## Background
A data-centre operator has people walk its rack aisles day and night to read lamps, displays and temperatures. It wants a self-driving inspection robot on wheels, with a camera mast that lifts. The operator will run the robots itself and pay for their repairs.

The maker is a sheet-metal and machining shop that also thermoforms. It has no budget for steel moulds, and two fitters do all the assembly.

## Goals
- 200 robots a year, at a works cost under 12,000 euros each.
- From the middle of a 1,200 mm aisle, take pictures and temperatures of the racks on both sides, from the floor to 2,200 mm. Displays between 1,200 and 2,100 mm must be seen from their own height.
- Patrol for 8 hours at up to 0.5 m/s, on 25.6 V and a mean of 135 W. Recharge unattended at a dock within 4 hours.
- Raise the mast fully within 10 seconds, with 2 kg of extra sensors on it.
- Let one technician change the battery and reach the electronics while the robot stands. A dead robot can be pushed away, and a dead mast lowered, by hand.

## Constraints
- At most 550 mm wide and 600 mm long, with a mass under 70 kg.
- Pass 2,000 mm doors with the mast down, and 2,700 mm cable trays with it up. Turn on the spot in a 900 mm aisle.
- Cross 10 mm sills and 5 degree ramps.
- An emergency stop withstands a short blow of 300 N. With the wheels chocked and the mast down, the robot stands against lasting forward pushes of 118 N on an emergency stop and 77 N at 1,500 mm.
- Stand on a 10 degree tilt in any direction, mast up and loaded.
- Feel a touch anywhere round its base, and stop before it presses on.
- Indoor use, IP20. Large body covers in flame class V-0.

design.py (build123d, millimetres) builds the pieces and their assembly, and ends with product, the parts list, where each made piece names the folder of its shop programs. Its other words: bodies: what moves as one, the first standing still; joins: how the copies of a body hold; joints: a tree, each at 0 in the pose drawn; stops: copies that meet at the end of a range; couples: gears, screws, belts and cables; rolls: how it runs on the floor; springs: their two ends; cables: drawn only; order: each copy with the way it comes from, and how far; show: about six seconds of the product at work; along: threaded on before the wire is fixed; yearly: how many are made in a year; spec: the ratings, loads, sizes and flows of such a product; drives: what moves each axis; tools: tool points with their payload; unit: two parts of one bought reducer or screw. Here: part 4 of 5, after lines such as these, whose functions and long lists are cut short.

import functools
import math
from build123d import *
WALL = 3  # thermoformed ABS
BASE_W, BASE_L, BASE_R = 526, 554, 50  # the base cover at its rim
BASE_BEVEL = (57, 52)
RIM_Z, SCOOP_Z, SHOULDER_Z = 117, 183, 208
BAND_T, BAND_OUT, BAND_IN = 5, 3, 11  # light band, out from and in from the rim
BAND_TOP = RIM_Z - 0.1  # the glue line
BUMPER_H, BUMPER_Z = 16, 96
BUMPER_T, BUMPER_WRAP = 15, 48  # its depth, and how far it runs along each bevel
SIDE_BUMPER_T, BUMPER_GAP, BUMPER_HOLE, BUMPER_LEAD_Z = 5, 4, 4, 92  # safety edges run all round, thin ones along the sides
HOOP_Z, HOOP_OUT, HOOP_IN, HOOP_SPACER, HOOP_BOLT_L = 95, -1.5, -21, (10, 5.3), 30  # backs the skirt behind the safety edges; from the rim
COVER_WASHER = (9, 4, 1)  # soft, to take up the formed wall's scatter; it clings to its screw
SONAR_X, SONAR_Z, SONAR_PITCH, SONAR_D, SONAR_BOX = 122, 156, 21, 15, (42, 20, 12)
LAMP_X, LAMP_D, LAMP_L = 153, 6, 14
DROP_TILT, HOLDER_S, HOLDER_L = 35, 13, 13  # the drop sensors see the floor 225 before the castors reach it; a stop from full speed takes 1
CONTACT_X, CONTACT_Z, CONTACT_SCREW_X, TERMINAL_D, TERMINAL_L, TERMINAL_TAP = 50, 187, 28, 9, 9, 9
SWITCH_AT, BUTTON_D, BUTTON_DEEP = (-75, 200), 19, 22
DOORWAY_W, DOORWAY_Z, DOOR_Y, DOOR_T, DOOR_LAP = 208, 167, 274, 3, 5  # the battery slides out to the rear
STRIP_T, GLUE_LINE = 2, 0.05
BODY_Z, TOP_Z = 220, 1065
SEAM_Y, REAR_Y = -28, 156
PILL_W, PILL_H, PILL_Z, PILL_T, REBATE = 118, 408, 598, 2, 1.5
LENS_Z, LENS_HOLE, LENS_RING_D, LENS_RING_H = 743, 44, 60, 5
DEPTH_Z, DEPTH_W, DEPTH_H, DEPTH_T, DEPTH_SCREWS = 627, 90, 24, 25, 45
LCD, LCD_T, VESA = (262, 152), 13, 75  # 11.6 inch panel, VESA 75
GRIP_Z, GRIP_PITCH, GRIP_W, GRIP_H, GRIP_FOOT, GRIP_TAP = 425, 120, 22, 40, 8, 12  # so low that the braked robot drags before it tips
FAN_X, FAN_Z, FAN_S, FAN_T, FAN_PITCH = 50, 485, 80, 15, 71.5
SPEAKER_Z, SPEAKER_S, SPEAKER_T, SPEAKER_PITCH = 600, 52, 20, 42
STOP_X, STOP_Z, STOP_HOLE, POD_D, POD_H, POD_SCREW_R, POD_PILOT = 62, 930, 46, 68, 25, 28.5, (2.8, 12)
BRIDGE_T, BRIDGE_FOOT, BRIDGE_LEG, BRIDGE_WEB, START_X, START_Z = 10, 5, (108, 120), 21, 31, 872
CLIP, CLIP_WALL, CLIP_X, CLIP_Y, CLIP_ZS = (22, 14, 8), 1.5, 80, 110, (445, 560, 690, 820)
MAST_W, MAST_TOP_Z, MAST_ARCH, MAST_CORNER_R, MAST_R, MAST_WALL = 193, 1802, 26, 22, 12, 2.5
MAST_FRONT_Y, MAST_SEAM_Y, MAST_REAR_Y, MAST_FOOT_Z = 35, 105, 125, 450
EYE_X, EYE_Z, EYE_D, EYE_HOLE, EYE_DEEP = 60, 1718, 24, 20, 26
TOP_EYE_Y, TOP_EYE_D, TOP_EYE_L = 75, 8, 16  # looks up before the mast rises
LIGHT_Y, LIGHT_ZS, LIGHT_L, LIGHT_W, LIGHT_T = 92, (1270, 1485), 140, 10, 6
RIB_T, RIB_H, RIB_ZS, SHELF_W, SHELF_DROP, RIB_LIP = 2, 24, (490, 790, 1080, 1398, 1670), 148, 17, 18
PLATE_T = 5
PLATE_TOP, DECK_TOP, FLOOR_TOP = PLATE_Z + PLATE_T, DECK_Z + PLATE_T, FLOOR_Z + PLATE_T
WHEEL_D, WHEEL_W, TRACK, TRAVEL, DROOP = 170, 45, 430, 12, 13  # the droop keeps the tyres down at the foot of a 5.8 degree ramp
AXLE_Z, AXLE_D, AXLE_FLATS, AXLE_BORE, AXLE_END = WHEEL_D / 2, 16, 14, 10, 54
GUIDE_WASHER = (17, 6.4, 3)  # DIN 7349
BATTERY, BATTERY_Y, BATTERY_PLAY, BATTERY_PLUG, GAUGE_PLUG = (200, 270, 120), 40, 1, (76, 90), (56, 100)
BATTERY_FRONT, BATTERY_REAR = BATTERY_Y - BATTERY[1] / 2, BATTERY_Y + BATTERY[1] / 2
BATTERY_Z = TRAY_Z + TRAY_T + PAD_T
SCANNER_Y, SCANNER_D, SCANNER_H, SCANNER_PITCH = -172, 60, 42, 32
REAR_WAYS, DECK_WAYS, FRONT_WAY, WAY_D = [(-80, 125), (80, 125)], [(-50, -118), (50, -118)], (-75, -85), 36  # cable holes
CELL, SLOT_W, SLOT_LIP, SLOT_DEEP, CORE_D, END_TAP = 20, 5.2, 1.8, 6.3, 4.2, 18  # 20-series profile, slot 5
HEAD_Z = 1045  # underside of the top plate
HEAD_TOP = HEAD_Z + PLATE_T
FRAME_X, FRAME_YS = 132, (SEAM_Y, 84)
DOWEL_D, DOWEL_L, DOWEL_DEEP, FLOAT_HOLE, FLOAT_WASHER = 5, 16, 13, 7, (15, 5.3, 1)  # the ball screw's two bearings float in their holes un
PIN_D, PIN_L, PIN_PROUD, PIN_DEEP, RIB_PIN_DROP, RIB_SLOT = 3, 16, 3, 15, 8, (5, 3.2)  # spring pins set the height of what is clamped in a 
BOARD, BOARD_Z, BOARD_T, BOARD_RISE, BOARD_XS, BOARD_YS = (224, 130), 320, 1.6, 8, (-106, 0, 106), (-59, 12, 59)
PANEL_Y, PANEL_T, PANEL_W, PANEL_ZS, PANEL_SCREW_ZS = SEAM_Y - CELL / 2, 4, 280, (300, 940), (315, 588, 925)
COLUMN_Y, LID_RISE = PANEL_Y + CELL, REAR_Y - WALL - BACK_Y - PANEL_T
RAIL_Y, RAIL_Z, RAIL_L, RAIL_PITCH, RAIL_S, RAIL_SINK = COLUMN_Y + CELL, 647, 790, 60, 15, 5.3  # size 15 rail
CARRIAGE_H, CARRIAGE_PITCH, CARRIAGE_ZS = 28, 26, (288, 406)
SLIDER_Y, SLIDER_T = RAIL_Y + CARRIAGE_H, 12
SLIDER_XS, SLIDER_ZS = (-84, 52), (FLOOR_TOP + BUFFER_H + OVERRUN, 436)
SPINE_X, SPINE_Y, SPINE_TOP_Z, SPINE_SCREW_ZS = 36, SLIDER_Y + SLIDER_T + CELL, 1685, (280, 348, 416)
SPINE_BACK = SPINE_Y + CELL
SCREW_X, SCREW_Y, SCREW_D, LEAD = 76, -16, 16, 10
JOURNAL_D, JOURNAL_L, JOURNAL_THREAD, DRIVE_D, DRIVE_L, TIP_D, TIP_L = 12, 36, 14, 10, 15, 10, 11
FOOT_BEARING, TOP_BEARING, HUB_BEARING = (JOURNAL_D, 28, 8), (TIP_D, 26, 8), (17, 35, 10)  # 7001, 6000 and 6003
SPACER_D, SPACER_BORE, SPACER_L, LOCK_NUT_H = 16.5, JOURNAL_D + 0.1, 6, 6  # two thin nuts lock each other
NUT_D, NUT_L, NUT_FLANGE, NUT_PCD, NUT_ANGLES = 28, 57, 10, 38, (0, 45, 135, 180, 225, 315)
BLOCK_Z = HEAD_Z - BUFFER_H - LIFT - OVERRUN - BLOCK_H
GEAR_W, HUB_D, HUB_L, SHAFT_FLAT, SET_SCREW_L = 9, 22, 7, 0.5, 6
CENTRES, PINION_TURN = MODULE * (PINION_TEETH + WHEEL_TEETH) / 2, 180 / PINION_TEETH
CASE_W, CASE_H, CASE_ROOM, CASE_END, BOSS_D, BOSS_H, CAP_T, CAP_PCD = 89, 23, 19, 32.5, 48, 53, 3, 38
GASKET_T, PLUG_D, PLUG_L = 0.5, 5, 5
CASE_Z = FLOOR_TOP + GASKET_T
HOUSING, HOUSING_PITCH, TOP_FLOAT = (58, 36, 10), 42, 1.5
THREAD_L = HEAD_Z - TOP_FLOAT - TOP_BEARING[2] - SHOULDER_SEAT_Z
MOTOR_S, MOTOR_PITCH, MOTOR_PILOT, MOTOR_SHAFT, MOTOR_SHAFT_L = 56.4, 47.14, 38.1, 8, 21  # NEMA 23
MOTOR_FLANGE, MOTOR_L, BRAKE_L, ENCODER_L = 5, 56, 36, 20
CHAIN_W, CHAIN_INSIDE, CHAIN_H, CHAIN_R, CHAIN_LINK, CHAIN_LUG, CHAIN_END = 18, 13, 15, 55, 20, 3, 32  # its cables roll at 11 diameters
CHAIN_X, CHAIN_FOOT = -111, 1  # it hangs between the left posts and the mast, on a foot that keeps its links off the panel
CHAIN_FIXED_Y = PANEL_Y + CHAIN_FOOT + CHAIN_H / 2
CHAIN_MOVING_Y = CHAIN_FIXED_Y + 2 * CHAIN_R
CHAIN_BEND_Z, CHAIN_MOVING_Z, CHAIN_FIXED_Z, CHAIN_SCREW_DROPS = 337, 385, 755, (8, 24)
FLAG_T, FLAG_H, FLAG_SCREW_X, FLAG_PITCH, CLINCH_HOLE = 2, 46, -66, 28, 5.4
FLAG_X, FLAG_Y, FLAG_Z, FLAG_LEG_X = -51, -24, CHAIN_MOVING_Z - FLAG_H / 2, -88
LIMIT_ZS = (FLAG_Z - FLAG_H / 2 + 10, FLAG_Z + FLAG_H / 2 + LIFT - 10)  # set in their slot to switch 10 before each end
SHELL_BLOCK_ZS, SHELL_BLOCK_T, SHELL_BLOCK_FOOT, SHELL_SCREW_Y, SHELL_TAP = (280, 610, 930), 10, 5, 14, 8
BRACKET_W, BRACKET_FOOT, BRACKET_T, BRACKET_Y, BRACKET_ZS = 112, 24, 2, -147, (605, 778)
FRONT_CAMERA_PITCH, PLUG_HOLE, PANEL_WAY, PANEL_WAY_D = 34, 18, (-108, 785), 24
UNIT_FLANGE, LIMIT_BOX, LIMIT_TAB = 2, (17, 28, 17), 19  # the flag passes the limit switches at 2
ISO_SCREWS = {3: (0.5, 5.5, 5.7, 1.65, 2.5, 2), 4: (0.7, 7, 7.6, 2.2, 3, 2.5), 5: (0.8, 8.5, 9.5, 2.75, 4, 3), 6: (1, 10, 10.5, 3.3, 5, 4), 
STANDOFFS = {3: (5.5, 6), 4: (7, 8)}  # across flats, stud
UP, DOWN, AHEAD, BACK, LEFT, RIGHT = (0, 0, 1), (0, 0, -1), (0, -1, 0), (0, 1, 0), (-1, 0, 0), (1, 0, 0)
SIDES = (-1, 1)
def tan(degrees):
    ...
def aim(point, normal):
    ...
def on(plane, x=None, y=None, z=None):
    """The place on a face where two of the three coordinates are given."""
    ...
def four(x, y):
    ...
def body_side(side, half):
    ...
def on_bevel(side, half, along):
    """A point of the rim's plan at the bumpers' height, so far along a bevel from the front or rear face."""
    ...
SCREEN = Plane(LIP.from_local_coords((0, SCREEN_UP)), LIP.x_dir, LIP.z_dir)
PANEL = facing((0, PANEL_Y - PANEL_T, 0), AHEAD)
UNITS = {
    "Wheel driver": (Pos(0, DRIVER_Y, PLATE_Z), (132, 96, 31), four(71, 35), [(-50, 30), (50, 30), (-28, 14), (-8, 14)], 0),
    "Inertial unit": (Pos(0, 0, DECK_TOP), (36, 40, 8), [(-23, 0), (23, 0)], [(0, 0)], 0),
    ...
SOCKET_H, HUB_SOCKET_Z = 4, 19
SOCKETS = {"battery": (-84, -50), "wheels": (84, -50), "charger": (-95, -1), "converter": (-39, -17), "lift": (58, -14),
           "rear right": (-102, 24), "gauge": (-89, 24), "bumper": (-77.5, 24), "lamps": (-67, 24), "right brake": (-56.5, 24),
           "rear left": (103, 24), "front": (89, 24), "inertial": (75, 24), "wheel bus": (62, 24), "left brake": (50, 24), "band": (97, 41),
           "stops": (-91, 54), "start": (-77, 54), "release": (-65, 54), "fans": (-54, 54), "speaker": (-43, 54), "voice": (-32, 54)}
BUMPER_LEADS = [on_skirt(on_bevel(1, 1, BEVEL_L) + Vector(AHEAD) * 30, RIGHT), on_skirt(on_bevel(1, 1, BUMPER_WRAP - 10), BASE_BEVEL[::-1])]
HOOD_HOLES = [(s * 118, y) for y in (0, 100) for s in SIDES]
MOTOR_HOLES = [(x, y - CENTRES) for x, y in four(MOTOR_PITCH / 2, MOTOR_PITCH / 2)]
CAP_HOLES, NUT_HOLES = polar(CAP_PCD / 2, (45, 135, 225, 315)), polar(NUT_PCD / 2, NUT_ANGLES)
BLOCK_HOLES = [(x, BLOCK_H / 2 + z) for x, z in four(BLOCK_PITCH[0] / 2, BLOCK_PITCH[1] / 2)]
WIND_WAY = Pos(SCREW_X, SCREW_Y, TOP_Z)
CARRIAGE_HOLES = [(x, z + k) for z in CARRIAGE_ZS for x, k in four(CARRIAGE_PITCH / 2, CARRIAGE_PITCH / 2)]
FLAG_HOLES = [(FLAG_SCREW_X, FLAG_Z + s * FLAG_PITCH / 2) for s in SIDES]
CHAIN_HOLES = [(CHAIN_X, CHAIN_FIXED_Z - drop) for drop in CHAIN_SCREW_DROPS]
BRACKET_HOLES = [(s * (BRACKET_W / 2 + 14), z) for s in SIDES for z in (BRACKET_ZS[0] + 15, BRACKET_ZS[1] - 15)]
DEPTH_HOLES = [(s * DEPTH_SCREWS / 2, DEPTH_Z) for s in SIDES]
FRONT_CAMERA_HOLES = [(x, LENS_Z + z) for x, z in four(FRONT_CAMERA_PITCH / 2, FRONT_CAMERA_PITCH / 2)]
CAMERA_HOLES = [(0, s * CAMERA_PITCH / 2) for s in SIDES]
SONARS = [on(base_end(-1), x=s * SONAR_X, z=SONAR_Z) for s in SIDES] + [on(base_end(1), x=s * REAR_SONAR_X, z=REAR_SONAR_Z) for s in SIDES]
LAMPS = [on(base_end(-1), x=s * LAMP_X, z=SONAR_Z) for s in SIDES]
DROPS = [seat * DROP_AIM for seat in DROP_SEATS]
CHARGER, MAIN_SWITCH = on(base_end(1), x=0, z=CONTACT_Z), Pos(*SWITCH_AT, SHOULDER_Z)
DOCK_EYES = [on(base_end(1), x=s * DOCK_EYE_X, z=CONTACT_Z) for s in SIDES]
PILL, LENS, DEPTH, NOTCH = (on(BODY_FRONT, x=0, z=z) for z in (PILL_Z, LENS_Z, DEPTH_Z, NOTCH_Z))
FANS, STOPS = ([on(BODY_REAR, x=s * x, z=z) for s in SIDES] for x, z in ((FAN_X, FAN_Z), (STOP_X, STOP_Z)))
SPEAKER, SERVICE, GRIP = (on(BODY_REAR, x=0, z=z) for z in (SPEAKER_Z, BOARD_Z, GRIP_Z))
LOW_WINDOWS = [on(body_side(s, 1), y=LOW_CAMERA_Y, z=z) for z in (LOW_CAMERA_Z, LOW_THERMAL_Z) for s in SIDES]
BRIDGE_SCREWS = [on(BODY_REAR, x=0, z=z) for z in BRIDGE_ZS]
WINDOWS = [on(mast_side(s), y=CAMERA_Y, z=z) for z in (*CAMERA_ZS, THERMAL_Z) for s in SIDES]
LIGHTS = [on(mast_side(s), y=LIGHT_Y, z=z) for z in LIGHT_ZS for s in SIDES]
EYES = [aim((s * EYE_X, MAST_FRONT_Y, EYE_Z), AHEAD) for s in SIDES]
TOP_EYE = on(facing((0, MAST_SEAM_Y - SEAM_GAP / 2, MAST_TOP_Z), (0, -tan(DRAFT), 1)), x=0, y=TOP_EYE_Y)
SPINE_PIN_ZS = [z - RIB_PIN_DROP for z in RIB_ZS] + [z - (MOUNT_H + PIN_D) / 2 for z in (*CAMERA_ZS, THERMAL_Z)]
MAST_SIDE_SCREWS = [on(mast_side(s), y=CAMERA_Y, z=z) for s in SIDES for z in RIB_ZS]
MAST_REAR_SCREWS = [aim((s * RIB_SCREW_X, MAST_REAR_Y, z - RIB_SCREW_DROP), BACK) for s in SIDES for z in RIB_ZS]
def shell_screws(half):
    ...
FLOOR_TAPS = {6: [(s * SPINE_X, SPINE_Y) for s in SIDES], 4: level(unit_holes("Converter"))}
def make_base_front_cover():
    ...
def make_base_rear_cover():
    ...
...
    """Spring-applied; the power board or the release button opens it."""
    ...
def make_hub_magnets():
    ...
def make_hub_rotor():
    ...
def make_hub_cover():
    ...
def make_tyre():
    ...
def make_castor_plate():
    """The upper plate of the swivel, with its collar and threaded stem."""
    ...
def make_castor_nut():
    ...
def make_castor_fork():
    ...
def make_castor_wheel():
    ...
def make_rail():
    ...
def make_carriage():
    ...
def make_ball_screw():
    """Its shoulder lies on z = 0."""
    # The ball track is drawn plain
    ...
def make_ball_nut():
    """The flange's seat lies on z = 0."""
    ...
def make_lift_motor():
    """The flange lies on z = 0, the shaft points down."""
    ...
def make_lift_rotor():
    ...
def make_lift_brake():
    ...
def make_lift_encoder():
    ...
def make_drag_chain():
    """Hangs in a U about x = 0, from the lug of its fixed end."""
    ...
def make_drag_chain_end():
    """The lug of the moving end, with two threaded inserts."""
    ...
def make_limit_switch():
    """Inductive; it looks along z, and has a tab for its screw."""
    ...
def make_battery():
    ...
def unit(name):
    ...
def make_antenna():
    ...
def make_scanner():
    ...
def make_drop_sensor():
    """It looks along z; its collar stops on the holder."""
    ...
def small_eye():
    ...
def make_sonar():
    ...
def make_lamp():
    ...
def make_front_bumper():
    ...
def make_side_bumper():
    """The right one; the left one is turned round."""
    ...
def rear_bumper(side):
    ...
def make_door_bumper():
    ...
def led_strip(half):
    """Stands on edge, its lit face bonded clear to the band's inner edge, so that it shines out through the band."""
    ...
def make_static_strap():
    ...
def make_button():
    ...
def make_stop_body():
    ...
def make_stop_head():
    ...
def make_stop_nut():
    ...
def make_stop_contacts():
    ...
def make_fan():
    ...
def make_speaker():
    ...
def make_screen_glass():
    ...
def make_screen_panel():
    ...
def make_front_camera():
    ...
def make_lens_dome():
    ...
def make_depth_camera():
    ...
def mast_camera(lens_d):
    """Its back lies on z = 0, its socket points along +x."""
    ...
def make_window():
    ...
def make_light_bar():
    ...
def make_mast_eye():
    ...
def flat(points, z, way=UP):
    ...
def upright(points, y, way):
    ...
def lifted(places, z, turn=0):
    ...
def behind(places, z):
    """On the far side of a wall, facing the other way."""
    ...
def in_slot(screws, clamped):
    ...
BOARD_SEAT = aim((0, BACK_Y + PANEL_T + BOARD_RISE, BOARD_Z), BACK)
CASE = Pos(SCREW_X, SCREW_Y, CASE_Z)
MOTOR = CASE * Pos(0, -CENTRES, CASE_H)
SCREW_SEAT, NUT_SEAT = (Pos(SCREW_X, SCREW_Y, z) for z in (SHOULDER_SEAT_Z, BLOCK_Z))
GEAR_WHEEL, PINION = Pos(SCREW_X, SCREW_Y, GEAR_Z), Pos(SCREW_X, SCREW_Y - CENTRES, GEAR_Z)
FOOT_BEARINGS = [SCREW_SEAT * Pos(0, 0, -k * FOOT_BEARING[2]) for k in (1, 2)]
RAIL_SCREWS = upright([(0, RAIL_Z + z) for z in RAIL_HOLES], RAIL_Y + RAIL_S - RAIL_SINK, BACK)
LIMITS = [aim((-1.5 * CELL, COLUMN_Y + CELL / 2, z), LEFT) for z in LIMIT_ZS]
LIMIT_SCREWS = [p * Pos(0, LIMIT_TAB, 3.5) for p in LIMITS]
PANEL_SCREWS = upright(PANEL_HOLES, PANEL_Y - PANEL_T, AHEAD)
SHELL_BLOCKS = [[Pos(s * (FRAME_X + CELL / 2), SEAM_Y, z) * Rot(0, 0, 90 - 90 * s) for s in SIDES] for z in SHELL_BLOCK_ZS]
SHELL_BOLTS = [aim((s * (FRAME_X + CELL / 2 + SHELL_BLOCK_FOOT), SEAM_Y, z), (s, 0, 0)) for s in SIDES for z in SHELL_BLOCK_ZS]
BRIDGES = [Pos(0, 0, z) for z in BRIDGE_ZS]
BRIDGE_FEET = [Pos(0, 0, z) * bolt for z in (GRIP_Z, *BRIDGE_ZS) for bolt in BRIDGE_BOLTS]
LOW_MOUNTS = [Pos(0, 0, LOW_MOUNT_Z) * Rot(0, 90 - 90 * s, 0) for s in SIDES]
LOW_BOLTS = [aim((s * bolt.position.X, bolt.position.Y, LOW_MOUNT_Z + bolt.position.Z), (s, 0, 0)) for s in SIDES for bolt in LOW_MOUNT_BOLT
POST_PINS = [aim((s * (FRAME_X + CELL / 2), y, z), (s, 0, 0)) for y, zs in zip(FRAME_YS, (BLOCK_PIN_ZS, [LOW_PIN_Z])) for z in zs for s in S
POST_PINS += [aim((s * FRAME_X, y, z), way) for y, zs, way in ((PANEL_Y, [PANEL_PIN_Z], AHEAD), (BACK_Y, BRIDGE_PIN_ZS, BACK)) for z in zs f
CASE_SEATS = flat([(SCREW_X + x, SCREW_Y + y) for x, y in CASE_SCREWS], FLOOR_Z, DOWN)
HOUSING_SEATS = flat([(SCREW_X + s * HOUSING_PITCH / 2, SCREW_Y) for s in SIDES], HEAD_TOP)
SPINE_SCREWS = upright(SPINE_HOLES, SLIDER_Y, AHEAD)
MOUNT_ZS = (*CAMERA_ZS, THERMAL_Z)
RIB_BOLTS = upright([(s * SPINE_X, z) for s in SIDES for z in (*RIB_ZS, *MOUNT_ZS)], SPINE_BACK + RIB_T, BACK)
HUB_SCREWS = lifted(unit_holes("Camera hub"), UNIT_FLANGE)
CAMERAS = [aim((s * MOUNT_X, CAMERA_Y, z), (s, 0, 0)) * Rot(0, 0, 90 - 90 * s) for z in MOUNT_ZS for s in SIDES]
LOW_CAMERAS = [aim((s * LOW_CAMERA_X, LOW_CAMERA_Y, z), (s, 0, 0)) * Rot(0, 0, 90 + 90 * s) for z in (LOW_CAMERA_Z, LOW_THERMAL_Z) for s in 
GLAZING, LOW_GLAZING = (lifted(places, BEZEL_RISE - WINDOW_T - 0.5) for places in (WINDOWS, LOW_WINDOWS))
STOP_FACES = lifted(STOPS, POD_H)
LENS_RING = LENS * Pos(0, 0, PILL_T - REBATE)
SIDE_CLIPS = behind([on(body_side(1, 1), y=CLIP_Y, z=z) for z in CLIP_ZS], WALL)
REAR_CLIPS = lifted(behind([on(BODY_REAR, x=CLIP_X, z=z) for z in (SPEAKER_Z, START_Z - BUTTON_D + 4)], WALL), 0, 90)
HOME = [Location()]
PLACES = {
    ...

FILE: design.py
    "Post pin": lifted(POST_PINS, PIN_PROUD), "Spine pin": upright([(s * SPINE_X, z) for s in SIDES for z in SPINE_PIN_ZS], SPINE_BACK + PIN_PROUD, BACK),
    "Gear case": [CASE], "Case gasket": lifted([CASE], -GASKET_T), "Case plug": [CASE * port for port, _ in CASE_PORTS], "Case washer": CASE_SEATS, "Case screw": lifted(CASE_SEATS, FLOAT_WASHER[2]),
    "Bearing cap": [SCREW_SEAT], "Bearing cap screw": [SCREW_SEAT * Pos(x, y, CAP_T) for x, y in CAP_HOLES],
    "Ball screw": [SCREW_SEAT], "Ball nut": [NUT_SEAT], "Nut block": [NUT_SEAT], "Ball nut screw": [NUT_SEAT * aim((x, y, -NUT_FLANGE), DOWN) for x, y in NUT_HOLES],
    "Foot bearing inner ring": FOOT_BEARINGS, "Foot bearing outer ring": FOOT_BEARINGS, "Bearing spacer": lifted(FOOT_BEARINGS[1:], -SPACER_L), "Lock nut": [behind(FOOT_BEARINGS[1:], SPACER_L + k * LOCK_NUT_H)[0] for k in (0, 1)],
    "Top bearing inner ring": lifted([SCREW_SEAT], THREAD_L), "Top bearing outer ring": lifted([SCREW_SEAT], THREAD_L), "Circlip": lifted([SCREW_SEAT], THREAD_L + TOP_BEARING[2]),
    "Bearing housing": [Pos(SCREW_X, SCREW_Y, HEAD_Z - HOUSING[2])], "Housing washer": HOUSING_SEATS, "Housing screw": lifted(HOUSING_SEATS, FLOAT_WASHER[2]),
    "Gear wheel": [GEAR_WHEEL], "Pinion": lifted([PINION], 0, PINION_TURN),
    "Set screw": [p * aim((d / 2 - SHAFT_FLAT + SET_SCREW_L, 0, HUB_L / 2), RIGHT) for p, d in ((GEAR_WHEEL, DRIVE_D), (PINION, MOTOR_SHAFT))],
    "Lift motor": [MOTOR], "Lift rotor": [MOTOR], "Lift brake": [MOTOR], "Lift encoder": [MOTOR],
    "Motor screw": [CASE * Pos(x, y, CASE_H + MOTOR_FLANGE) for x, y in MOTOR_HOLES],
    "Rail": lifted(upright([(0, RAIL_Z)], RAIL_Y, BACK), 0, 90), "Carriage": lifted(upright([(0, z) for z in CARRIAGE_ZS], RAIL_Y, BACK), 0, 90),
    "Rail screw": RAIL_SCREWS, "Rail nut": in_slot(RAIL_SCREWS, RAIL_S - RAIL_SINK),
    "Limit switch": LIMITS, "Limit screw": LIMIT_SCREWS, "Limit nut": in_slot(LIMIT_SCREWS, 3.5),
    "Drag chain": [Pos(CHAIN_X, 0, 0)], "Drag chain end": [CHAIN_END_SEAT], "Chain screw": upright(CHAIN_HOLES, PANEL_Y + CHAIN_FOOT + CHAIN_LUG, BACK),
    "Chain bracket": [Pos(0, 0, FLAG_Z)], "Chain end screw": [CHAIN_END_SEAT * Pos(0, -drop, FLAG_T) for drop in CHAIN_SCREW_DROPS],
    "Clinch nut": upright(FLAG_HOLES, SLIDER_Y - FLAG_T, AHEAD),
    "Equipment panel": [Location(PANEL)], "Panel screw": PANEL_SCREWS, "Panel nut": in_slot(PANEL_SCREWS, PANEL_T),
    "Camera bracket": HOME, "Bracket screw": upright(BRACKET_HOLES, PANEL_Y - PANEL_T - BRACKET_T, AHEAD),
    "Front camera": upright([(0, LENS_Z)], BRACKET_Y, AHEAD), "Depth camera": upright([(0, DEPTH_Z)], BRACKET_Y, AHEAD),
    "Front camera screw": upright(DEPTH_HOLES + FRONT_CAMERA_HOLES, BRACKET_Y + BRACKET_T, BACK),
    "Low shell block": SHELL_BLOCKS[0], "Middle shell block": SHELL_BLOCKS[1], "High shell block": SHELL_BLOCKS[2],
    "Shell block screw": SHELL_BOLTS, "Shell block nut": in_slot(SHELL_BOLTS, SHELL_BLOCK_FOOT),
    "Stop bridge": BRIDGES, "Bridge screw": BRIDGE_FEET, "Bridge nut": in_slot(BRIDGE_FEET, BRIDGE_FOOT),
    "Grip bridge": [Pos(0, 0, GRIP_Z)], "Grip": [GRIP], "Grip screw": lifted(GRIP_SCREWS, GRIP_FOOT), "Cable clip": SIDE_CLIPS + REAR_CLIPS,
    "Low camera mount": LOW_MOUNTS, "Low mount screw": LOW_BOLTS, "Low mount nut": in_slot(LOW_BOLTS, RIB_T),
    "Front shell": HOME, "Rear shell": HOME, "Shell screw": shell_screws(-1) + shell_screws(1) + BRIDGE_SCREWS,
    "Pill panel": lifted([PILL], -REBATE), "Lens ring": [LENS_RING], "Lens dome": lifted([LENS_RING], 1),
    "Fan": lifted(FANS, -WALL), "Fan screw": FAN_SCREWS, "Fan nut": behind(FAN_SCREWS, WALL + FAN_T), "Loudspeaker": lifted([SPEAKER], -WALL), "Loudspeaker screw": SPEAKER_SCREWS,
    "Stop pod": STOPS, "Pod screw": behind(POD_SCREWS, WALL),
    "Stop button body": STOP_FACES, "Stop button head": STOP_FACES, "Stop button nut": STOP_FACES, "Stop button contacts": STOP_FACES,
    "Hood": HOME, "Hood standoff": flat(HOOD_HOLES, HEAD_TOP), "Hood screw": flat(HOOD_HOLES, TOP_Z), "Hood plug": [WIND_WAY], "Mast wiper": [Pos(0, 0, TOP_Z - WALL)],
    "Screen glass": lifted([Location(SCREEN)], -REBATE), "Screen panel": lifted([Location(SCREEN)], -REBATE),
    "Screen clamp": [Location(SCREEN) * Pos(s * VESA / 2, 0) for s in SIDES],
    "Screen screw": behind([Location(SCREEN) * Pos(x, y) for x, y in four(VESA / 2, VESA / 2)], REBATE + LCD_T + 4),
    "Slider": upright([(0, 0)], SLIDER_Y, AHEAD), "Carriage screw": upright(CARRIAGE_HOLES + FLAG_HOLES, SLIDER_Y + SLIDER_T, BACK),
    "Nut block screw": upright([(SCREW_X + x, BLOCK_Z + z) for x, z in BLOCK_HOLES], SLIDER_Y + SLIDER_T, BACK),
    "Spine": flat(FLOOR_TAPS[6], SLIDER_ZS[0]), "Spine screw": SPINE_SCREWS, "Spine nut": in_slot(SPINE_SCREWS, SLIDER_T) + in_slot(RIB_BOLTS, RIB_T) + in_slot(HUB_SCREWS, UNIT_FLANGE),
    "Mast rib": [Pos(0, 0, z) for z in RIB_ZS], "Camera mount": [Pos(0, 0, z) for z in MOUNT_ZS], "Rib screw": RIB_BOLTS, "Camera hub screw": HUB_SCREWS,
    "Rack camera": CAMERAS[:-2] + LOW_CAMERAS[:2], "Thermal camera": CAMERAS[-2:] + LOW_CAMERAS[2:], "Camera screw": [p * Pos(x, y, 3) for p in CAMERAS + LOW_CAMERAS for x, y in CAMERA_HOLES],
    "Mast front cover": HOME, "Mast rear cover": HOME, "Mast screw": MAST_SIDE_SCREWS + MAST_REAR_SCREWS,
    "Camera bezel": WINDOWS + LOW_WINDOWS, "Camera window": GLAZING[:-2] + LOW_GLAZING[:2], "Thermal window": GLAZING[-2:] + LOW_GLAZING[2:],
    "Light bar": LIGHTS, "Mast eye": EYES, "Mast eye nut": behind(EYES, MAST_WALL), "Top eye": [TOP_EYE],
}


def placed(name, piece):
    return [place * piece for place in PLACES[name]]


if __name__ == "__main__":
    assembly = Compound(children=[
        *placed("Bottom plate", make_bottom_plate()),  # Bottom plate
        *placed("Deck", make_deck()),  # Deck
        *placed("Skirt", make_skirt()),  # Skirt
        *placed("Base front cover", make_base_front_cover()),  # Base front cover
        *placed("Base rear cover", make_base_rear_cover()),  # Base rear cover
        *placed("Chassis post", make_chassis_post()),  # Chassis post
        *placed("Post screw", cap_screw(6, 16)),  # Post screw
        *placed("Deck post", make_deck_post()),  # Deck post
        *placed("Floor washer", ring(*GUIDE_WASHER)),  # Floor washer
        *placed("Floor screw", cap_screw(6, 80)),  # Floor screw
        *placed("Guide", make_guide()),  # Guide
        *placed("Guide washer", ring(*GUIDE_WASHER)),  # Guide washer
        *placed("Guide screw", cap_screw(6, 16)),  # Guide screw
        *placed("Skirt screw", button_screw(4, 8)),  # Skirt screw
        *placed("Front bumper", make_front_bumper()),  # Front bumper
        *placed("Side bumper", make_side_bumper()),  # Side bumper
        *placed("Left rear bumper", rear_bumper(-1)),  # Left rear bumper
        *placed("Right rear bumper", rear_bumper(1)),  # Right rear bumper
        *placed("Door bumper", make_door_bumper()),  # Door bumper
        *placed("Bumper hoop", make_bumper_hoop()),  # Bumper hoop
        *placed("Hoop spacer", ring(*HOOP_SPACER, HOOP_Z - PLATE_TOP)),  # Hoop spacer
        *placed("Hoop screw", with_washer(cap_screw, HOOP_BOLT_L)),  # Hoop screw
        *placed("Cover block", make_cover_block()),  # Cover block
        *placed("Cover block screw", cap_screw(4, 10)),  # Cover block screw
        *placed("Castor plate", make_castor_plate()),  # Castor plate
        *placed("Castor fork", make_castor_fork()),  # Castor fork
        *placed("Castor wheel", make_castor_wheel()),  # Castor wheel
        *placed("Castor nut", make_castor_nut()),  # Castor nut
        *placed("Static strap", make_static_strap()),  # Static strap
        *placed("Earth screw", with_washer(button_screw, 8)),  # Earth screw
        *placed("Wheel carrier", make_wheel_carrier()),  # Wheel carrier
        *placed("Axle clamp", make_axle_clamp()),  # Axle clamp
        *placed("Clamp screw", cap_screw(6, 20)),  # Clamp screw
        *placed("Bush", make_bush()),  # Bush
        *placed("Bush circlip", make_bush_circlip()),  # Bush circlip
        *placed("Stop washer", make_stop_washer()),  # Stop washer
        *placed("Spring", make_spring()),  # Spring
        *placed("Spring spigot", cap_screw(8, 10)),  # Spring spigot
        *placed("Hub axle", make_hub_axle()),  # Hub axle
        *placed("Hub stator", make_hub_stator()),  # Hub stator
        *placed("Hub winding", make_hub_winding()),  # Hub winding
        *placed("Hub encoder", make_hub_encoder()),  # Hub encoder
        *placed("Hub brake", make_hub_brake()),  # Hub brake
        *placed("Hub magnets", make_hub_magnets()),  # Hub magnets
        *placed("Hub rotor", make_hub_rotor()),  # Hub rotor
        *placed("Hub cover", make_hub_cover()),  # Hub cover
        *placed("Tyre", make_tyre()),  # Tyre
        *placed("Hub bearing inner ring", bearing_ring(HUB_BEARING, False)),  # Hub bearing inner ring
        *placed("Hub bearing outer ring", bearing_ring(HUB_BEARING, True)),  # Hub bearing outer ring
        *placed("Buffer", make_buffer()),  # Buffer
        *placed("Buffer stud", make_buffer_stud()),  # Buffer stud
        *placed("Battery tray", make_battery_tray()),  # Battery tray
        *placed("Tray screw", with_washer(button_screw, 8)),  # Tray screw
        *placed("Battery pad", make_battery_pad()),  # Battery pad
        *placed("Battery", make_battery()),  # Battery
        *placed("Battery strap", make_battery_strap()),  # Battery strap
        *placed("Battery door", make_battery_door()),  # Battery door
        *placed("Tray nut", make_clinch_nut()),  # Tray nut
        *placed("Strap screw", button_screw(4, 12)),  # Strap screw
        *placed("Battery cushion", make_battery_cushion()),  # Battery cushion
        *placed("Driver plate", make_driver_plate()),  # Driver plate
        *placed("Driver plate screw", button_screw(4, 8)),  # Driver plate screw
        *placed("Board panel", make_board_panel()),  # Board panel
        *placed("Board panel screw", with_washer(button_screw, 10)),  # Board panel screw
        *placed("Board panel nut", slot_nut(5)),  # Board panel nut
        *placed("Board standoff", standoff(3, BOARD_RISE)),  # Board standoff
        *placed("Power board", make_power_board()),  # Power board
        *placed("Board screw", button_screw(3, 6)),  # Board screw
        *placed("Drop sensor", make_drop_sensor()),  # Drop sensor
        *placed("Drop sensor holder", make_drop_holder()),  # Drop sensor holder
        *placed("Laser scanner", make_scanner()),  # Laser scanner
        *placed("Scanner screw", cap_screw(3, 10)),  # Scanner screw
        *placed("Grommet", grommet(WAY_D, PLATE_T)),  # Grommet
        *placed("Panel grommet", grommet(PANEL_WAY_D, PANEL_T)),  # Panel grommet
        *placed("Cover standoff", standoff(4, SHOULDER_Z - WALL - DECK_TOP)),  # Cover standoff
        *placed("Cover washer", ring(*COVER_WASHER)),  # Cover washer
        *placed("Cover screw", button_screw(4, 10)),  # Cover screw
        *placed("Service lid", make_service_lid()),  # Service lid
        *placed("Lid screw", button_screw(4, 8)),  # Lid screw
        *placed("Lid standoff", standoff(4, LID_RISE)),  # Lid standoff
        *placed("Front light band", make_front_light_band()),  # Front light band
        *placed("Rear light band", make_rear_light_band()),  # Rear light band
        *placed("Front LED strip", led_strip(-1)),  # Front LED strip
        *placed("Rear LED strip", led_strip(1)),  # Rear LED strip
        *placed("Sonar", make_sonar()),  # Sonar
        *placed("Lamp", make_lamp()),  # Lamp
        *placed("Dock eye", small_eye()),  # Dock eye
        *placed("Contact", make_contact()),  # Contact
        *placed("Contact backing", make_contact_backing()),  # Contact backing
        *placed("Contact screw", cap_screw(3, 12)),  # Contact screw
        *placed("Terminal screw", button_screw(4, 6)),  # Terminal screw
        *placed("Main switch", make_button()),  # Main switch
        *placed("Main switch nut", hex_nut(BUTTON_D, 22, 3)),  # Main switch nut
        *placed("Start button", make_button()),  # Start button
        *placed("Start button nut", hex_nut(BUTTON_D, 22, 3)),  # Start button nut
        *placed("Release button", make_button()),  # Release button
        *placed("Release button nut", hex_nut(BUTTON_D, 22, 3)),  # Release button nut
        *placed("Wheel driver", unit("Wheel driver")),  # Wheel driver
        *placed("Inertial unit", unit("Inertial unit")),  # Inertial unit
        *placed("Converter", unit("Converter")),  # Converter
        *placed("Lift driver", unit("Lift driver")),  # Lift driver
        *placed("Computer", unit("Computer")),  # Computer
        *placed("Network switch", unit("Network switch")),  # Network switch
        *placed("Air sampler", unit("Air sampler")),  # Air sampler
        *placed("Air duct", make_air_duct()),  # Air duct
        *placed("Duct seal", make_duct_seal()),  # Duct seal
        *placed("Router", unit("Router")),  # Router
        *placed("Voice module", unit("Voice module")),  # Voice module
        *placed("Camera hub", unit("Camera hub")),  # Camera hub
        *placed("Unit screw", button_screw(4, 6)),  # Unit screw
        *placed("Antenna", make_antenna()),  # Antenna
        *placed("Floor plate", make_floor_plate()),  # Floor plate
        *placed("Top plate", make_top_plate()),  # Top plate
        *placed("Frame post", make_frame_post()),  # Frame post
        *placed("Column", make_column()),  # Column
        *placed("Frame screw", cap_screw(5, 20)),  # Frame screw
        *placed("Column dowel", make_dowel()),  # Column dowel
        *placed("Post pin", make_spring_pin()),  # Post pin
        *placed("Gear case", make_gear_case()),  # Gear case
        *placed("Case gasket", make_case_gasket()),  # Case gasket
        *placed("Case plug", set_screw(PLUG_D, PLUG_L)),  # Case plug
        *placed("Case washer", ring(*FLOAT_WASHER)),  # Case washer
        *placed("Case screw", cap_screw(5, 16)),  # Case screw
        *placed("Bearing cap", make_bearing_cap()),  # Bearing cap
        *placed("Bearing cap screw", cap_screw(4, 12)),  # Bearing cap screw
        *placed("Ball screw", make_ball_screw()),  # Ball screw
        *placed("Ball nut", make_ball_nut()),  # Ball nut
        *placed("Nut block", make_nut_block()),  # Nut block
        *placed("Ball nut screw", cap_screw(5, 20)),  # Ball nut screw
        *placed("Foot bearing inner ring", bearing_ring(FOOT_BEARING, False)),  # Foot bearing inner ring
        *placed("Foot bearing outer ring", bearing_ring(FOOT_BEARING, True)),  # Foot bearing outer ring
        *placed("Bearing spacer", make_bearing_spacer()),  # Bearing spacer
        *placed("Lock nut", hex_nut(JOURNAL_D, 18, LOCK_NUT_H)),  # Lock nut
        *placed("Top bearing inner ring", bearing_ring(TOP_BEARING, False)),  # Top bearing inner ring
        *placed("Top bearing outer ring", bearing_ring(TOP_BEARING, True)),  # Top bearing outer ring
        *placed("Circlip", make_circlip()),  # Circlip
        *placed("Bearing housing", make_bearing_housing()),  # Bearing housing
        *placed("Housing washer", ring(*FLOAT_WASHER)),  # Housing washer
        *placed("Housing screw", cap_screw(5, 16)),  # Housing screw
        *placed("Gear wheel", make_gear_wheel()),  # Gear wheel
        *placed("Pinion", make_pinion()),  # Pinion
        *placed("Set screw", set_screw(4, SET_SCREW_L)),  # Set screw

        *placed("Lift motor", make_lift_motor()),  # Lift motor
        *placed("Lift rotor", make_lift_rotor()),  # Lift rotor
        *placed("Lift brake", make_lift_brake()),  # Lift brake
        *placed("Lift encoder", make_lift_encoder()),  # Lift encoder
        *placed("Motor screw", cap_screw(4, 12)),  # Motor screw
        *placed("Rail", make_rail()),  # Rail
        *placed("Carriage", make_carriage()),  # Carriage
        *placed("Rail screw", cap_screw(4, 14)),  # Rail screw
        *placed("Rail nut", slot_nut(4)),  # Rail nut
        *placed("Limit switch", make_limit_switch()),  # Limit switch
        *placed("Limit screw", button_screw(4, 8)),  # Limit screw
        *placed("Limit nut", slot_nut(4)),  # Limit nut
        *placed("Drag chain", make_drag_chain()),  # Drag chain
        *placed("Drag chain end", make_drag_chain_end()),  # Drag chain end
        *placed("Chain screw", button_screw(4, 8)),  # Chain screw
        *placed("Chain bracket", make_chain_bracket()),  # Chain bracket
        *placed("Chain end screw", button_screw(4, 6)),  # Chain end screw
        *placed("Clinch nut", make_clinch_nut()),  # Clinch nut
        *placed("Equipment panel", make_equipment_panel()),  # Equipment panel
        *placed("Panel screw", with_washer(button_screw, 10)),  # Panel screw
        *placed("Panel nut", slot_nut(5)),  # Panel nut
        *placed("Camera bracket", make_camera_bracket()),  # Camera bracket
        *placed("Bracket screw", button_screw(4, 6)),  # Bracket screw
        *placed("Front camera", make_front_camera()),  # Front camera
        *placed("Depth camera", make_depth_camera()),  # Depth camera
        *placed("Front camera screw", button_screw(3, 6)),  # Front camera screw
        *placed("Low shell block", make_low_shell_block()),  # Low shell block
        *placed("Middle shell block", make_middle_shell_block()),  # Middle shell block
        *placed("High shell block", make_high_shell_block()),  # High shell block
        *placed("Shell block screw", button_screw(5, 10)),  # Shell block screw
        *placed("Shell block nut", slot_nut(5)),  # Shell block nut
        *placed("Stop bridge", make_stop_bridge()),  # Stop bridge
        *placed("Bridge screw", button_screw(5, 10)),  # Bridge screw
        *placed("Bridge nut", slot_nut(5)),  # Bridge nut
        *placed("Grip bridge", make_grip_bridge()),  # Grip bridge
        *placed("Grip", make_grip()),  # Grip
        *placed("Grip screw", cap_screw(5, 20)),  # Grip screw
        *placed("Low camera mount", make_low_camera_mount()),  # Low camera mount
        *placed("Low mount screw", with_washer(button_screw, 8)),  # Low mount screw
        *placed("Low mount nut", slot_nut(5)),  # Low mount nut
        *placed("Front shell", make_front_shell()),  # Front shell
        *placed("Rear shell", make_rear_shell()),  # Rear shell
        *placed("Shell screw", button_screw(4, 10)),  # Shell screw
        *placed("Cable clip", make_cable_clip()),  # Cable clip
        *placed("Pill panel", make_pill_panel()),  # Pill panel
        *placed("Lens ring", make_lens_ring()),  # Lens ring
        *placed("Lens dome", make_lens_dome()),  # Lens dome
        *placed("Fan", make_fan()),  # Fan
        *placed("Fan screw", button_screw(4, 25)),  # Fan screw
        *placed("Fan nut", hex_nut(4, 7, 5)),  # Fan nut
        *placed("Loudspeaker", make_speaker()),  # Loudspeaker
        *placed("Loudspeaker screw", button_screw(3, 8)),  # Loudspeaker screw
        *placed("Stop pod", make_stop_pod()),  # Stop pod
        *placed("Pod screw", tapping_screw(3.5, 13)),  # Pod screw
        *placed("Stop button body", make_stop_body()),  # Stop button body
        *placed("Stop button head", make_stop_head()),  # Stop button head
        *placed("Stop button nut", make_stop_nut()),  # Stop button nut
        *placed("Stop button contacts", make_stop_contacts()),  # Stop button contacts
        *placed("Hood", make_hood()),  # Hood
        *placed("Hood standoff", standoff(4, TOP_Z - WALL - HEAD_TOP)),  # Hood standoff
        *placed("Hood screw", button_screw(4, 8)),  # Hood screw
        *placed("Hood plug", make_hole_plug()),  # Hood plug
        *placed("Mast wiper", make_mast_wiper()),  # Mast wiper
        *placed("Screen glass", make_screen_glass()),  # Screen glass
        *placed("Screen panel", make_screen_panel()),  # Screen panel
        *placed("Screen clamp", make_screen_clamp()),  # Screen clamp
        *placed("Screen screw", button_screw(4, 8)),  # Screen screw
        *placed("Slider", make_slider()),  # Slider
        *placed("Carriage screw", cap_screw(4, 16)),  # Carriage screw
        *placed("Nut block screw", cap_screw(5, 25)),  # Nut block screw
        *placed("Spine", make_spine()),  # Spine
        *placed("Spine screw", with_washer(cap_screw, 18)),  # Spine screw
        *placed("Spine nut", slot_nut(5)),  # Spine nut
        *placed("Spine pin", make_spring_pin()),  # Spine pin
        *placed("Mast rib", make_mast_rib()),  # Mast rib
        *placed("Camera mount", make_camera_mount()),  # Camera mount
        *placed("Rib screw", with_washer(button_screw, 8)),  # Rib screw
        *placed("Camera hub screw", with_washer(button_screw, 8)),  # Camera hub screw
        *placed("Rack camera", mast_camera(14)),  # Rack camera
        *placed("Thermal camera", mast_camera(18)),  # Thermal camera
        *placed("Camera screw", tapping_screw(2.9, 9.5)),  # Camera screw
        *placed("Mast front cover", make_mast_front_cover()),  # Mast front cover
        *placed("Mast rear cover", make_mast_rear_cover()),  # Mast rear cover
        *placed("Mast screw", make_countersunk_screw()),  # Mast screw
        *placed("Camera bezel", make_camera_bezel()),  # Camera bezel
        *placed("Camera window", make_window()),  # Camera window
        *placed("Thermal window", make_window()),  # Thermal window
        *placed("Light bar", make_light_bar()),  # Light bar
        *placed("Mast eye", make_mast_eye()),  # Mast eye
        *placed("Mast eye nut", hex_nut(EYE_HOLE, 24, 3)),  # Mast eye nut
        *placed("Top eye", small_eye()),  # Top eye
    ])


# ---------------------------------------------------------------- cables
def cable(d, *corners, body="base", finish="black rubber"):
    """A cable along these corners, rounded to 3.5 diameters or to a corner's fourth number; a body's name among them holds for those that follow."""
    points, bodies, radii = [], [], []
    for corner in corners:
        if isinstance(corner, str):
            body = corner
        else:
            x, y, z, radius = (*corner, 3.5 * d)[:4]
            points.append(Vector(x, y, z))
            bodies.append(body)
            radii.append(radius)
    ways = [(b - a).normalized() for a, b in zip(points, points[1:])]
    through = [(bodies[0], points[0], ways[0])]
    for at, owner, radius, a, b in zip(points[1:], bodies[1:], radii[1:], ways, ways[1:]):
        leg = radius * tan(a.get_angle(b) / 2)
        through += [(owner, at - a * leg, a), (owner, at + b * leg, b)] if leg > 0.5 else [(owner, at, (a + b).normalized())]
    through.append((bodies[-1], points[-1], ways[-1]))
    return {"d": d, "finish": finish, "through": [[owner, [round(v, 2) for v in at], [round(v, 4) for v in way]] for owner, at, way in through]}


def pair(*corners, apart=(0.7, 0.7, 0.7)):
    """A red and a black lead side by side."""
    points, leads = [Vector(corner) for corner in corners], []
    for s, finish in ((1, RED), (-1, "black rubber")):
        moved = [p + Vector(apart) * s for p in points]
        for end, inner in ((0, 1), (-1, -2)):
            way = (points[inner] - points[end]).normalized()
            moved[end] -= way * way.dot(Vector(apart) * s)
        leads.append(cable(1.4, *moved, finish=finish))
    return leads


def leave(place, run):
    """The first two corners of a cable that leaves a face."""
    return [place.position, (place * Pos(0, 0, run)).position]


def enter(place, run):
    return leave(place, run)[::-1]


def socket(name, k):
    place, (_, _, depth), _, sockets, _ = UNITS[name]
    return place * Pos(*sockets[k], UNIT_FLANGE + depth + SOCKET_H)


def from_board(name, y, dx=0):
    """From a plug of the power board straight back to y."""
    plug = BOARD_SEAT * Pos(SOCKETS[name][0] + dx, SOCKETS[name][1], BOARD_T)
    return leave(plug, y - plug.position.Y)


def to_deck(name, dx, dy, z, y=141, beside=0):
    """From a plug down through the nearer rear way, off its middle by dx and dy, to z."""
    start = from_board(name, y, beside)
    x, y = REAR_WAYS[start[0].X > 0]
    return [*start, (x + dx, y + dy, FLOOR_TOP + 6), (x + dx, y + dy, z)]


def down_the_shell(name, k, z):
    """From z through the clips on the rear shell's side, in their lane k, to a plug behind the service lid."""
    lane = [on(body_side(1, 1).offset(-WALL - CLIP[2] / 2), y=CLIP_Y - 7 + 3.6 * k, z=height).position for height in (z, GRIP_Z - 5)]
    y = 126 + 4 * k
    return [*lane, (FRAME_X + CELL / 2, y, BOARD_Z + SOCKETS[name][1]), *from_board(name, y)[::-1]]


def back_of(place, depth, x=0, y=0):
    return place * Pos(x, y, -depth) * Rot(180, 0, 0)


def through_chain(s, x):
    """From the panel's grommet down the drag chain, and up from its moving end to the camera hub."""
    across, z = CHAIN_X + 2.8 * s, PANEL_WAY[1] + 2.7 + 2.8 * s
    bend = [(across, y, CHAIN_BEND_Z - CHAIN_R, CHAIN_R - 0.5) for y in (CHAIN_FIXED_Y, CHAIN_MOVING_Y)]
    hub = UNITS["Camera hub"][0] * Pos(0, -UNITS["Camera hub"][1][1] / 2 - 2, HUB_SOCKET_Z)
    riser, lane = 2.8 * s - 56, hub.position.Y - 2.8 * s
    return [(across, -75, z), (across, CHAIN_FIXED_Y + 2, z), (across, CHAIN_FIXED_Y + 2, CHAIN_FIXED_Z - CHAIN_END), (across, CHAIN_FIXED_Y, CHAIN_FIXED_Z - 2 * CHAIN_END), *bend,
            "mast", (across, CHAIN_MOVING_Y, CHAIN_MOVING_Z + 14 - 3 * s), (riser, lane, MAST_FOOT_Z - 5), (riser, lane, 820), (x, lane, 880), (x, lane, hub.position.Z)]


def from_hub(x, y, z):
    return [(x, y, UNITS["Camera hub"][0].position.Z + UNITS["Camera hub"][1][1] / 2 + 2), (x, y, z)]


def both_sides(*right):
    """A symmetric run, from the corners of its right half."""
    return [(-x, y, z) for x, y, z in right] + list(right[::-1])


def sign(place):
    return math.copysign(1, place.position.X)


RED, GREY, BLUE, YELLOW, ORANGE = "red rubber", "grey rubber", "blue rubber", "yellow rubber", "orange rubber"
SONAR_BACK, MOTOR_Y, MOTOR_Z, AXLE_X = WALL + SONAR_BOX[2], SCREW_Y - CENTRES, CASE_Z + CASE_H, TRACK / 2 - AXLE_END
STRIP_Y, BAND_Z = BASE_L / 2 - BAND_IN - STRIP_T, BAND_TOP - BAND_T / 2
SHELL_LANE, BUTTON_LANE = REAR_Y - WALL - CLIP[2] / 2, REAR_CLIPS[1].position.Z
CABLES = [
    # base: power. The battery's two leads are unplugged at its door; all others lie over or beside its way out.
    cable(7, *to_deck("battery", 4, 8, 185, y=133), (BATTERY_PLUG[0], 222, 185), *enter(aim((BATTERY_PLUG[0], BATTERY_REAR - 4, BATTERY_Z + BATTERY_PLUG[1]), BACK), 51), finish=RED),
    cable(4, *to_deck("gauge", -4, 12, 180), (GAUGE_PLUG[0] + 6, 205, 180), *enter(aim((GAUGE_PLUG[0], BATTERY_REAR - 4, BATTERY_Z + GAUGE_PLUG[1]), BACK), 34), finish=GREY),
    *[cable(4, *to_deck("charger", dx, dy, z, y=133, beside=k), (x, 160, z), *enter(back_of(CHARGER, TERMINAL_L + 2.2, u), 30), finish=finish)
      for dx, dy, z, k, x, u, finish in ((-4, -1, 194, 3.6, 62, -CONTACT_X, RED), (10, -4, 199, -3.6, 40, CONTACT_X, "black rubber"))],
    cable(3, *to_deck("switch", 5, 12, 190), (SWITCH_AT[0], SWITCH_AT[1] - BUTTON_D / 2 + 1.5, 190)),
    cable(7, *to_deck("wheels", -4, 8, 192, y=133), (-56, -101, 188), *enter(socket("Wheel driver", 2), 26), finish=RED),
    *[cable(6, f"{hand} carrier", (s * AXLE_X, -1.8, AXLE_Z), (s * 139, -1.8, AXLE_Z), (s * 139, -1.8, 136), "base", (s * 109, -146, 136), *enter(socket("Wheel driver", k), 29), finish=ORANGE) for k, s, hand in ((0, -1, "left"), (1, 1, "right"))],
    *[cable(3, *to_deck(f"{hand} brake", -s * 11, 4, 184), (s * 60, -116, 184), (s * 60, -116, 154), (s * 122, -112, 152), (s * 145, 0, 135), f"{hand} carrier", (s * 145, 3.2, AXLE_Z), (s * AXLE_X, 3.2, AXLE_Z), finish=ORANGE)
      for s, hand in ((-1, "left"), (1, "right"))],
    cable(6, *from_board("converter", 141), (-48, 141, 243), (-66, 40, 243), (-66, -40, 252), (-60, -80, 294), *enter(socket("Converter", 0), 24), finish=RED),
    cable(5, *from_board("lift", 133), (-58, 133, 249), (-102, 50, 250), (-102, -104, 268), *enter(socket("Lift driver", 0), 22), finish=RED),
    # base: buses and sensors
    cable(4, *to_deck("wheel bus", 9, -3, 190), (-42, -116, 188), (-42, -116, 152), *enter(socket("Wheel driver", 3), 22), finish=GREY),
    cable(4, *from_board("body bus", 134), (-40, 128, 237), (-80, 60, 238), (-92, -50, 244), (-90, -100, 290), *enter(socket("Lift driver", 1), 18), finish=GREY),
    cable(3, *to_deck("inertial", 4, -7, 201), *enter(socket("Inertial unit", 0), 11), finish=GREY),
    # The front cover's leads lie in loops, so that it can be drawn out and unplugged; the rear cover's are unplugged behind the service lid.
    cable(3, *to_deck("front", -7, -8, 180), (-87, -100, 180), (-55, -128, 186), (-55, -128, 158), (-122, -128, 158), (-122, -156, 158), (-30, -156, 158), (-30, -184, 158), (-110, -184, 158),
          *enter(back_of(SONARS[0], SONAR_BACK, 12), 24), finish=GREY),
    cable(3, (SONARS[0] * Pos(SONAR_BOX[0] / 2, 0, -9)).position, (SONARS[1] * Pos(-SONAR_BOX[0] / 2, 0, -9)).position, finish=GREY),
    *[cable(3, *to_deck(f"rear {hand}", dx, dy, 180), (s * 98, 192, 180), *enter(back_of(sonar, SONAR_BACK, s * 14), 14), finish=GREY) for s, hand, dx, dy, sonar in ((-1, "left", -12, 3, SONARS[2]), (1, "right", 3, -9, SONARS[3]))],
    *[cable(3, *leave(back_of(drop, HOLDER_L + 3), 5), (drop.position.X, math.copysign(242, drop.position.Y), 147), *enter(back_of(sonar, SONAR_BACK), 16), finish=GREY) for drop, sonar in zip(DROPS, SONARS)],
    *[cable(3, *leave(back_of(eye, TOP_EYE_L), 14), (sign(eye) * 122, 230, 178), *enter(back_of(sonar, SONAR_BACK, sign(eye) * 7), 16), finish=GREY) for eye, sonar in zip(DOCK_EYES, SONARS[2:])],
    # safety edges: one chain round sides and front, one across the rear
    *[cable(3, *to_deck("bumper", dx, dy, 186, y=146, beside=k), (x, y, 186), (x + 14, y + 4, BUMPER_LEAD_Z), *enter(back_of(lead, 0), 26), finish=GREY)
      for lead, dx, dy, k, x, y in zip(BUMPER_LEADS, (-8, -11), (-5, -1), (-1.7, 1.7), (198, 190), (182, 202))],
    *[cable(2, *[on_bevel(s, half, BUMPER_WRAP + k * BUMPER_GAP) + Vector(s * BASE_BEVEL[1], half * BASE_BEVEL[0]).normalized() * SIDE_BUMPER_T for k in (0, 1)]) for s, half in four(1, 1)[:2]],
    *[cable(3, *[(s * (DOORWAY_W / 2 + k * BUMPER_GAP), DOOR_Y + BUMPER_T - 2, BUMPER_Z) for k in SIDES]) for s in SIDES],
    # lights
    *pair(*to_deck("lamps", -4, -9, 189), (43, -122, 189), (43, -128, 163), (130, -134, 160), (130, -156, 160), (40, -156, 160), (40, -180, 160), (LAMP_X, -180, 160), *enter(back_of(LAMPS[1], LAMP_L), 20)),
    *pair(*leave(LAMPS[1] * aim((LAMP_D / 2, 0, -11), RIGHT), 12), (LAMP_X + 15, -250, BAND_Z), *enter(aim((LAMP_X, -STRIP_Y, BAND_Z), BACK), 14)),
    *pair(*leave(LAMPS[1] * aim((0, LAMP_D / 2, -11), BACK), 12), *enter(LAMPS[0] * aim((0, LAMP_D / 2, -11), BACK), 12)),
    *pair(*to_deck("band", -11, -4, 184), (-106, 196, 184), (-114, 200, 150), *enter(aim((-114, STRIP_Y, BAND_Z), AHEAD), 30)),
    *pair(*both_sides((107, STRIP_Y, BAND_Z), (107, STRIP_Y - 10, BAND_Z), (107, STRIP_Y - 10, DOORWAY_Z - 2), (96, STRIP_Y + 2, DOORWAY_Z + 5))),
    cable(4, (0, SCANNER_Y + SCANNER_D / 2, DECK_TOP + 2.5), (0, -110, DECK_TOP + 2.5), (*FRONT_WAY, DECK_TOP + 5), (*FRONT_WAY, 242), (-124, -134, 290), *enter(socket("Network switch", 2), 30), finish=BLUE),
    # body: lift
    cable(5, *leave(aim((SCREW_X - MOTOR_S / 2, MOTOR_Y, MOTOR_Z + 45), LEFT), 15), (0, -104, 355), *enter(socket("Lift driver", 3), 22), finish=ORANGE),
    cable(3, *leave(aim((SCREW_X - 26, MOTOR_Y, MOTOR_Z + MOTOR_L + 18), LEFT), 40), (-30, -96, 330), *enter(socket("Lift driver", 2), 14), finish=ORANGE),
    cable(4, *leave(aim((SCREW_X - 24, MOTOR_Y, MOTOR_Z + MOTOR_L + BRAKE_L + 10), LEFT), 20), (-10, -100, 375), *enter(socket("Lift driver", 4), 18), finish=GREY),
    cable(3, (-38, -8, LIMIT_ZS[0] - LIMIT_BOX[1] / 2), (-38, -8, 284), (-38, -60, 284), (-112, -60, 290), (-124, -95, 330), (-124, -95, 355), *enter(socket("Lift driver", 6), 13), finish=GREY),
    cable(3, (-38, -8, LIMIT_ZS[1] - LIMIT_BOX[1] / 2), (-38, -8, 940), (-34, -22, 900), (-34, -22, 292), (-40, -52, 292), (-120, -52, 296), (-130, -95, 330), (-130, -95, 385), *enter(socket("Lift driver", 7), 13), finish=GREY),
    cable(4, *leave(socket("Lift driver", 5), 40), *enter(socket("Computer", 1), 16), finish=GREY),
    # body: 12 V and data
    cable(5, *leave(socket("Converter", 1), 120), (-80, -136, 420), *enter(socket("Computer", 0), 30), finish=RED),
    cable(4, *leave(socket("Converter", 4), 48), (-40, -116, 318), (-112, -122, 380), (-112, -122, 600), *enter(socket("Network switch", 0), 18), finish=RED),
    # The screen's two cables lie in loops, so that the hood can be slid up the mast to free the shells.
    cable(4, *leave(socket("Converter", 3), 300), (42, -136, 600), (42, -132, 790), (125, -128, 835), (20, -104, 870), *enter(back_of(Location(SCREEN), REBATE + LCD_T, 20, -60), 25), finish=RED),
    cable(4, *leave(socket("Computer", 5), 16), (10, -116, 795), (-75, -125, 835), (0, -104, 870), *enter(back_of(Location(SCREEN), REBATE + LCD_T, 0, -60), 25)),
    cable(4, *leave(socket("Computer", 2), 16), (-100, -122, 610), *enter(socket("Network switch", 1), 18), finish=BLUE),
    cable(4, *leave(socket("Computer", 3), 16), (-30, -124, 690), *enter(back_of(PLACES["Front camera"][0], 0), 20)),
    cable(4, *leave(socket("Computer", 4), 16), *enter(back_of(PLACES["Depth camera"][0], 0), 20)),
    cable(4, *leave(socket("Computer", 6), 16), (30, -116, 795), *enter(socket("Voice module", 0), 25)),
    cable(4, *leave(socket("Computer", 7), 25), *enter(socket("Air sampler", 0), 18)),
    cable(4, *leave(socket("Network switch", 3), 18), (-90, -110, 790), *enter(socket("Router", 0), 25), finish=BLUE),
    cable(3, *leave(socket("Voice module", 1), 14), (149, -84, 857), (148, FRAME_YS[1], 857), (139, FRAME_YS[1], 820), (139, FRAME_YS[1], 540), (151, FRAME_YS[1], 510), (151, FRAME_YS[1], 390),
          (146, 146, 366), *from_board("voice", 146)[::-1], finish=GREY),
    *[cable(3, *leave(p * aim((11, 0, 10), RIGHT), 15), (sign(p) * 150, -12, p.position.Z), (sign(p) * 150, -60, p.position.Z), (sign(p) * 104, -120 - 3 * k, 436 + 30 * (k < 2)), *enter(socket("Computer", n), 14 + 3 * k))
      for k, (p, n) in enumerate(zip(LOW_CAMERAS, (8, 10, 9, 11)))],
    # rear shell: its leads lie in its clips, clear of the mast, and come off with it once they are unplugged behind the service lid
    cable(4, (9.8 - STOP_X, 147, STOP_Z), (STOP_X - 9.8, 147, STOP_Z), finish=YELLOW),
    cable(4, (STOP_X + 9.8, 147, STOP_Z), (124, 147, STOP_Z), *down_the_shell("stops", 0, STOP_Z - 8), finish=YELLOW),
    *[cable(3, (x, SHELL_LANE - 7, START_Z - BUTTON_D / 2 + 1.5), (x, SHELL_LANE - 5, BUTTON_LANE - dz), (CLIP_X - 20, SHELL_LANE, BUTTON_LANE - dz), (124, SHELL_LANE, BUTTON_LANE - dz), *down_the_shell(name, k, BUTTON_LANE - 12), finish=GREY)
      for name, k, x, dz in (("start", 1, -START_X, 7.5), ("release", 2, START_X, 4))],
    cable(3, (SPEAKER_S / 2, SHELL_LANE, SPEAKER_Z), (130, SHELL_LANE, SPEAKER_Z), *down_the_shell("speaker", 4, SPEAKER_Z - 12), finish=GREY),
    *pair((FAN_X + FAN_S / 2, SHELL_LANE, FAN_Z), (134, SHELL_LANE, FAN_Z), *down_the_shell("fans", 3, FAN_Z - 12)),
    *pair((FAN_S / 2 - FAN_X, SHELL_LANE, FAN_Z), (FAN_X - FAN_S / 2, SHELL_LANE, FAN_Z)),
    cable(5, *leave(socket("Network switch", 4), 22), (-118, -126, PANEL_WAY[1]), *through_chain(-1, -10), finish=BLUE),
    cable(5, *leave(socket("Converter", 2), 200), (-70, -136, 540), (-70, -136, PANEL_WAY[1] + 5.5), (-106, -112, PANEL_WAY[1] + 5.5), *through_chain(1, 10), finish=RED),
    # mast
    *[cable(3, *from_hub(sign(p) * (42 - 8 * (k // 2)), 96, p.position.Z), *enter(p * aim((11, 0, 10), RIGHT), 17), body="mast") for k, p in enumerate(sorted(CAMERAS, key=lambda p: p.position.Z))],
    *[cable(3, *from_hub(sign(p) * (42 - 8 * (k // 2)), 106, p.position.Z - 50), *enter(back_of(p, MAST_WALL + LIGHT_T, 0, -50), 14), body="mast", finish=RED) for k, p in enumerate(LIGHTS)],
    *[cable(3, *from_hub(sign(p) * 10, 106, EYE_Z), *enter(back_of(p, EYE_DEEP), 30), body="mast", finish=GREY) for p in EYES],
    cable(3, *from_hub(0, 96, EYE_Z), *enter(back_of(TOP_EYE, TOP_EYE_L), 20), body="mast", finish=GREY),
]


# ---------------------------------------------------------------- the product
def each(*names, where=lambda at: True):
    """The copies of these pieces; where picks them by their place."""
    return [f"{name}-{k}" for name in names for k, place in enumerate(PLACES[name], 1) if where(place.position)]


def made(material, finish, *names):
    return {name: {"folder": name.lower().replace(" ", "_"), "material": material, "finish": finish} for name in names}


def standard(bought, *names, **words):
    return {name: {"bought": bought, **words} for name in names}


def sold(bought, material, finish, grams, *threads, **words):
    return {"bought": bought, "material": material, "finish": finish, "grams": grams, **({"threads": list(threads)} if threads else {}), **words}


def thread(male, d, pitch, z0, z1, x=0, y=0):
    return {"male": male, "d": d, "pitch": pitch, "from": [x, y, z0], "to": [x, y, z1]}


def tapped(size, points, z0, z1):
    return [thread(False, size, ISO_SCREWS[size][0], z0, z1, x, y) for x, y in points]


def hexagon_standoff(size, length, grams):
    pitch, (flats, stud) = ISO_SCREWS[size][0], STANDOFFS[size]
    return sold(f"hexagon spacer M{size} x {length}, tapped, with a stud of {stud}", "brass", "brass", grams, thread(True, size, pitch, -1.5 * pitch, -stud), thread(False, size, pitch, length, length - stud))


def t_nut(size, *names):
    return {name: sold(f"T-slot nut for profile, slot 5, M{size}, drop-in with ball, steel", "mild steel", "zinc steel", 2.3, *tapped(size, [(0, 0)], 0.8, -3.7)) for name in names}


def washered(kind, length, grams, *names):
    return {name: sold(f"{kind} M5 x {length} with captive washer", "steel", "zinc steel", grams, thread(True, 5, ISO_SCREWS[5][0], 0, 1 - length)) for name in names}


def put(copies, way=None, travel=None):
    return {"put": copies, **({"from": [round(v, 4) for v in way], "travel": travel} if way else {})}


def singly(name, travel, where=lambda at: True, inward=False):
    """Each copy along its own z; copies that come the same way share a step."""
    ways = {}
    for copy, place in zip(each(name), PLACES[name]):
        if where(place.position):
            ways.setdefault(tuple(round(v, 4) + 0 for v in Plane(place).z_dir * (-1 if inward else 1)), []).append(copy)
    return [put(copies, way, travel) for way, copies in ways.items()]


def round_about(name, *moves, where=lambda at: True):
    return {"put": each(name, where=where), "path": [[round(v, 3) for v in move] for move in moves]}


def group(name, *steps):
    return {"group": name, "steps": list(steps)}


def joined(kind, names, *others, where=lambda at: True):
    """Each copy to the nearest copy of the other pieces."""
    seats = [(copy, place.position) for other in others for copy, place in zip(each(other), PLACES[other])]
    return [[copy, min(seats, key=lambda seat: (seat[1] - place.position).length)[0], kind] for name in names for copy, place in zip(each(name), PLACES[name]) if where(place.position)]


def side(s):
    return lambda at: at.X * s > 0


def under(z):
    return lambda at: at.Z < z


def between(low, high):
    return lambda at: low < at.Z < high
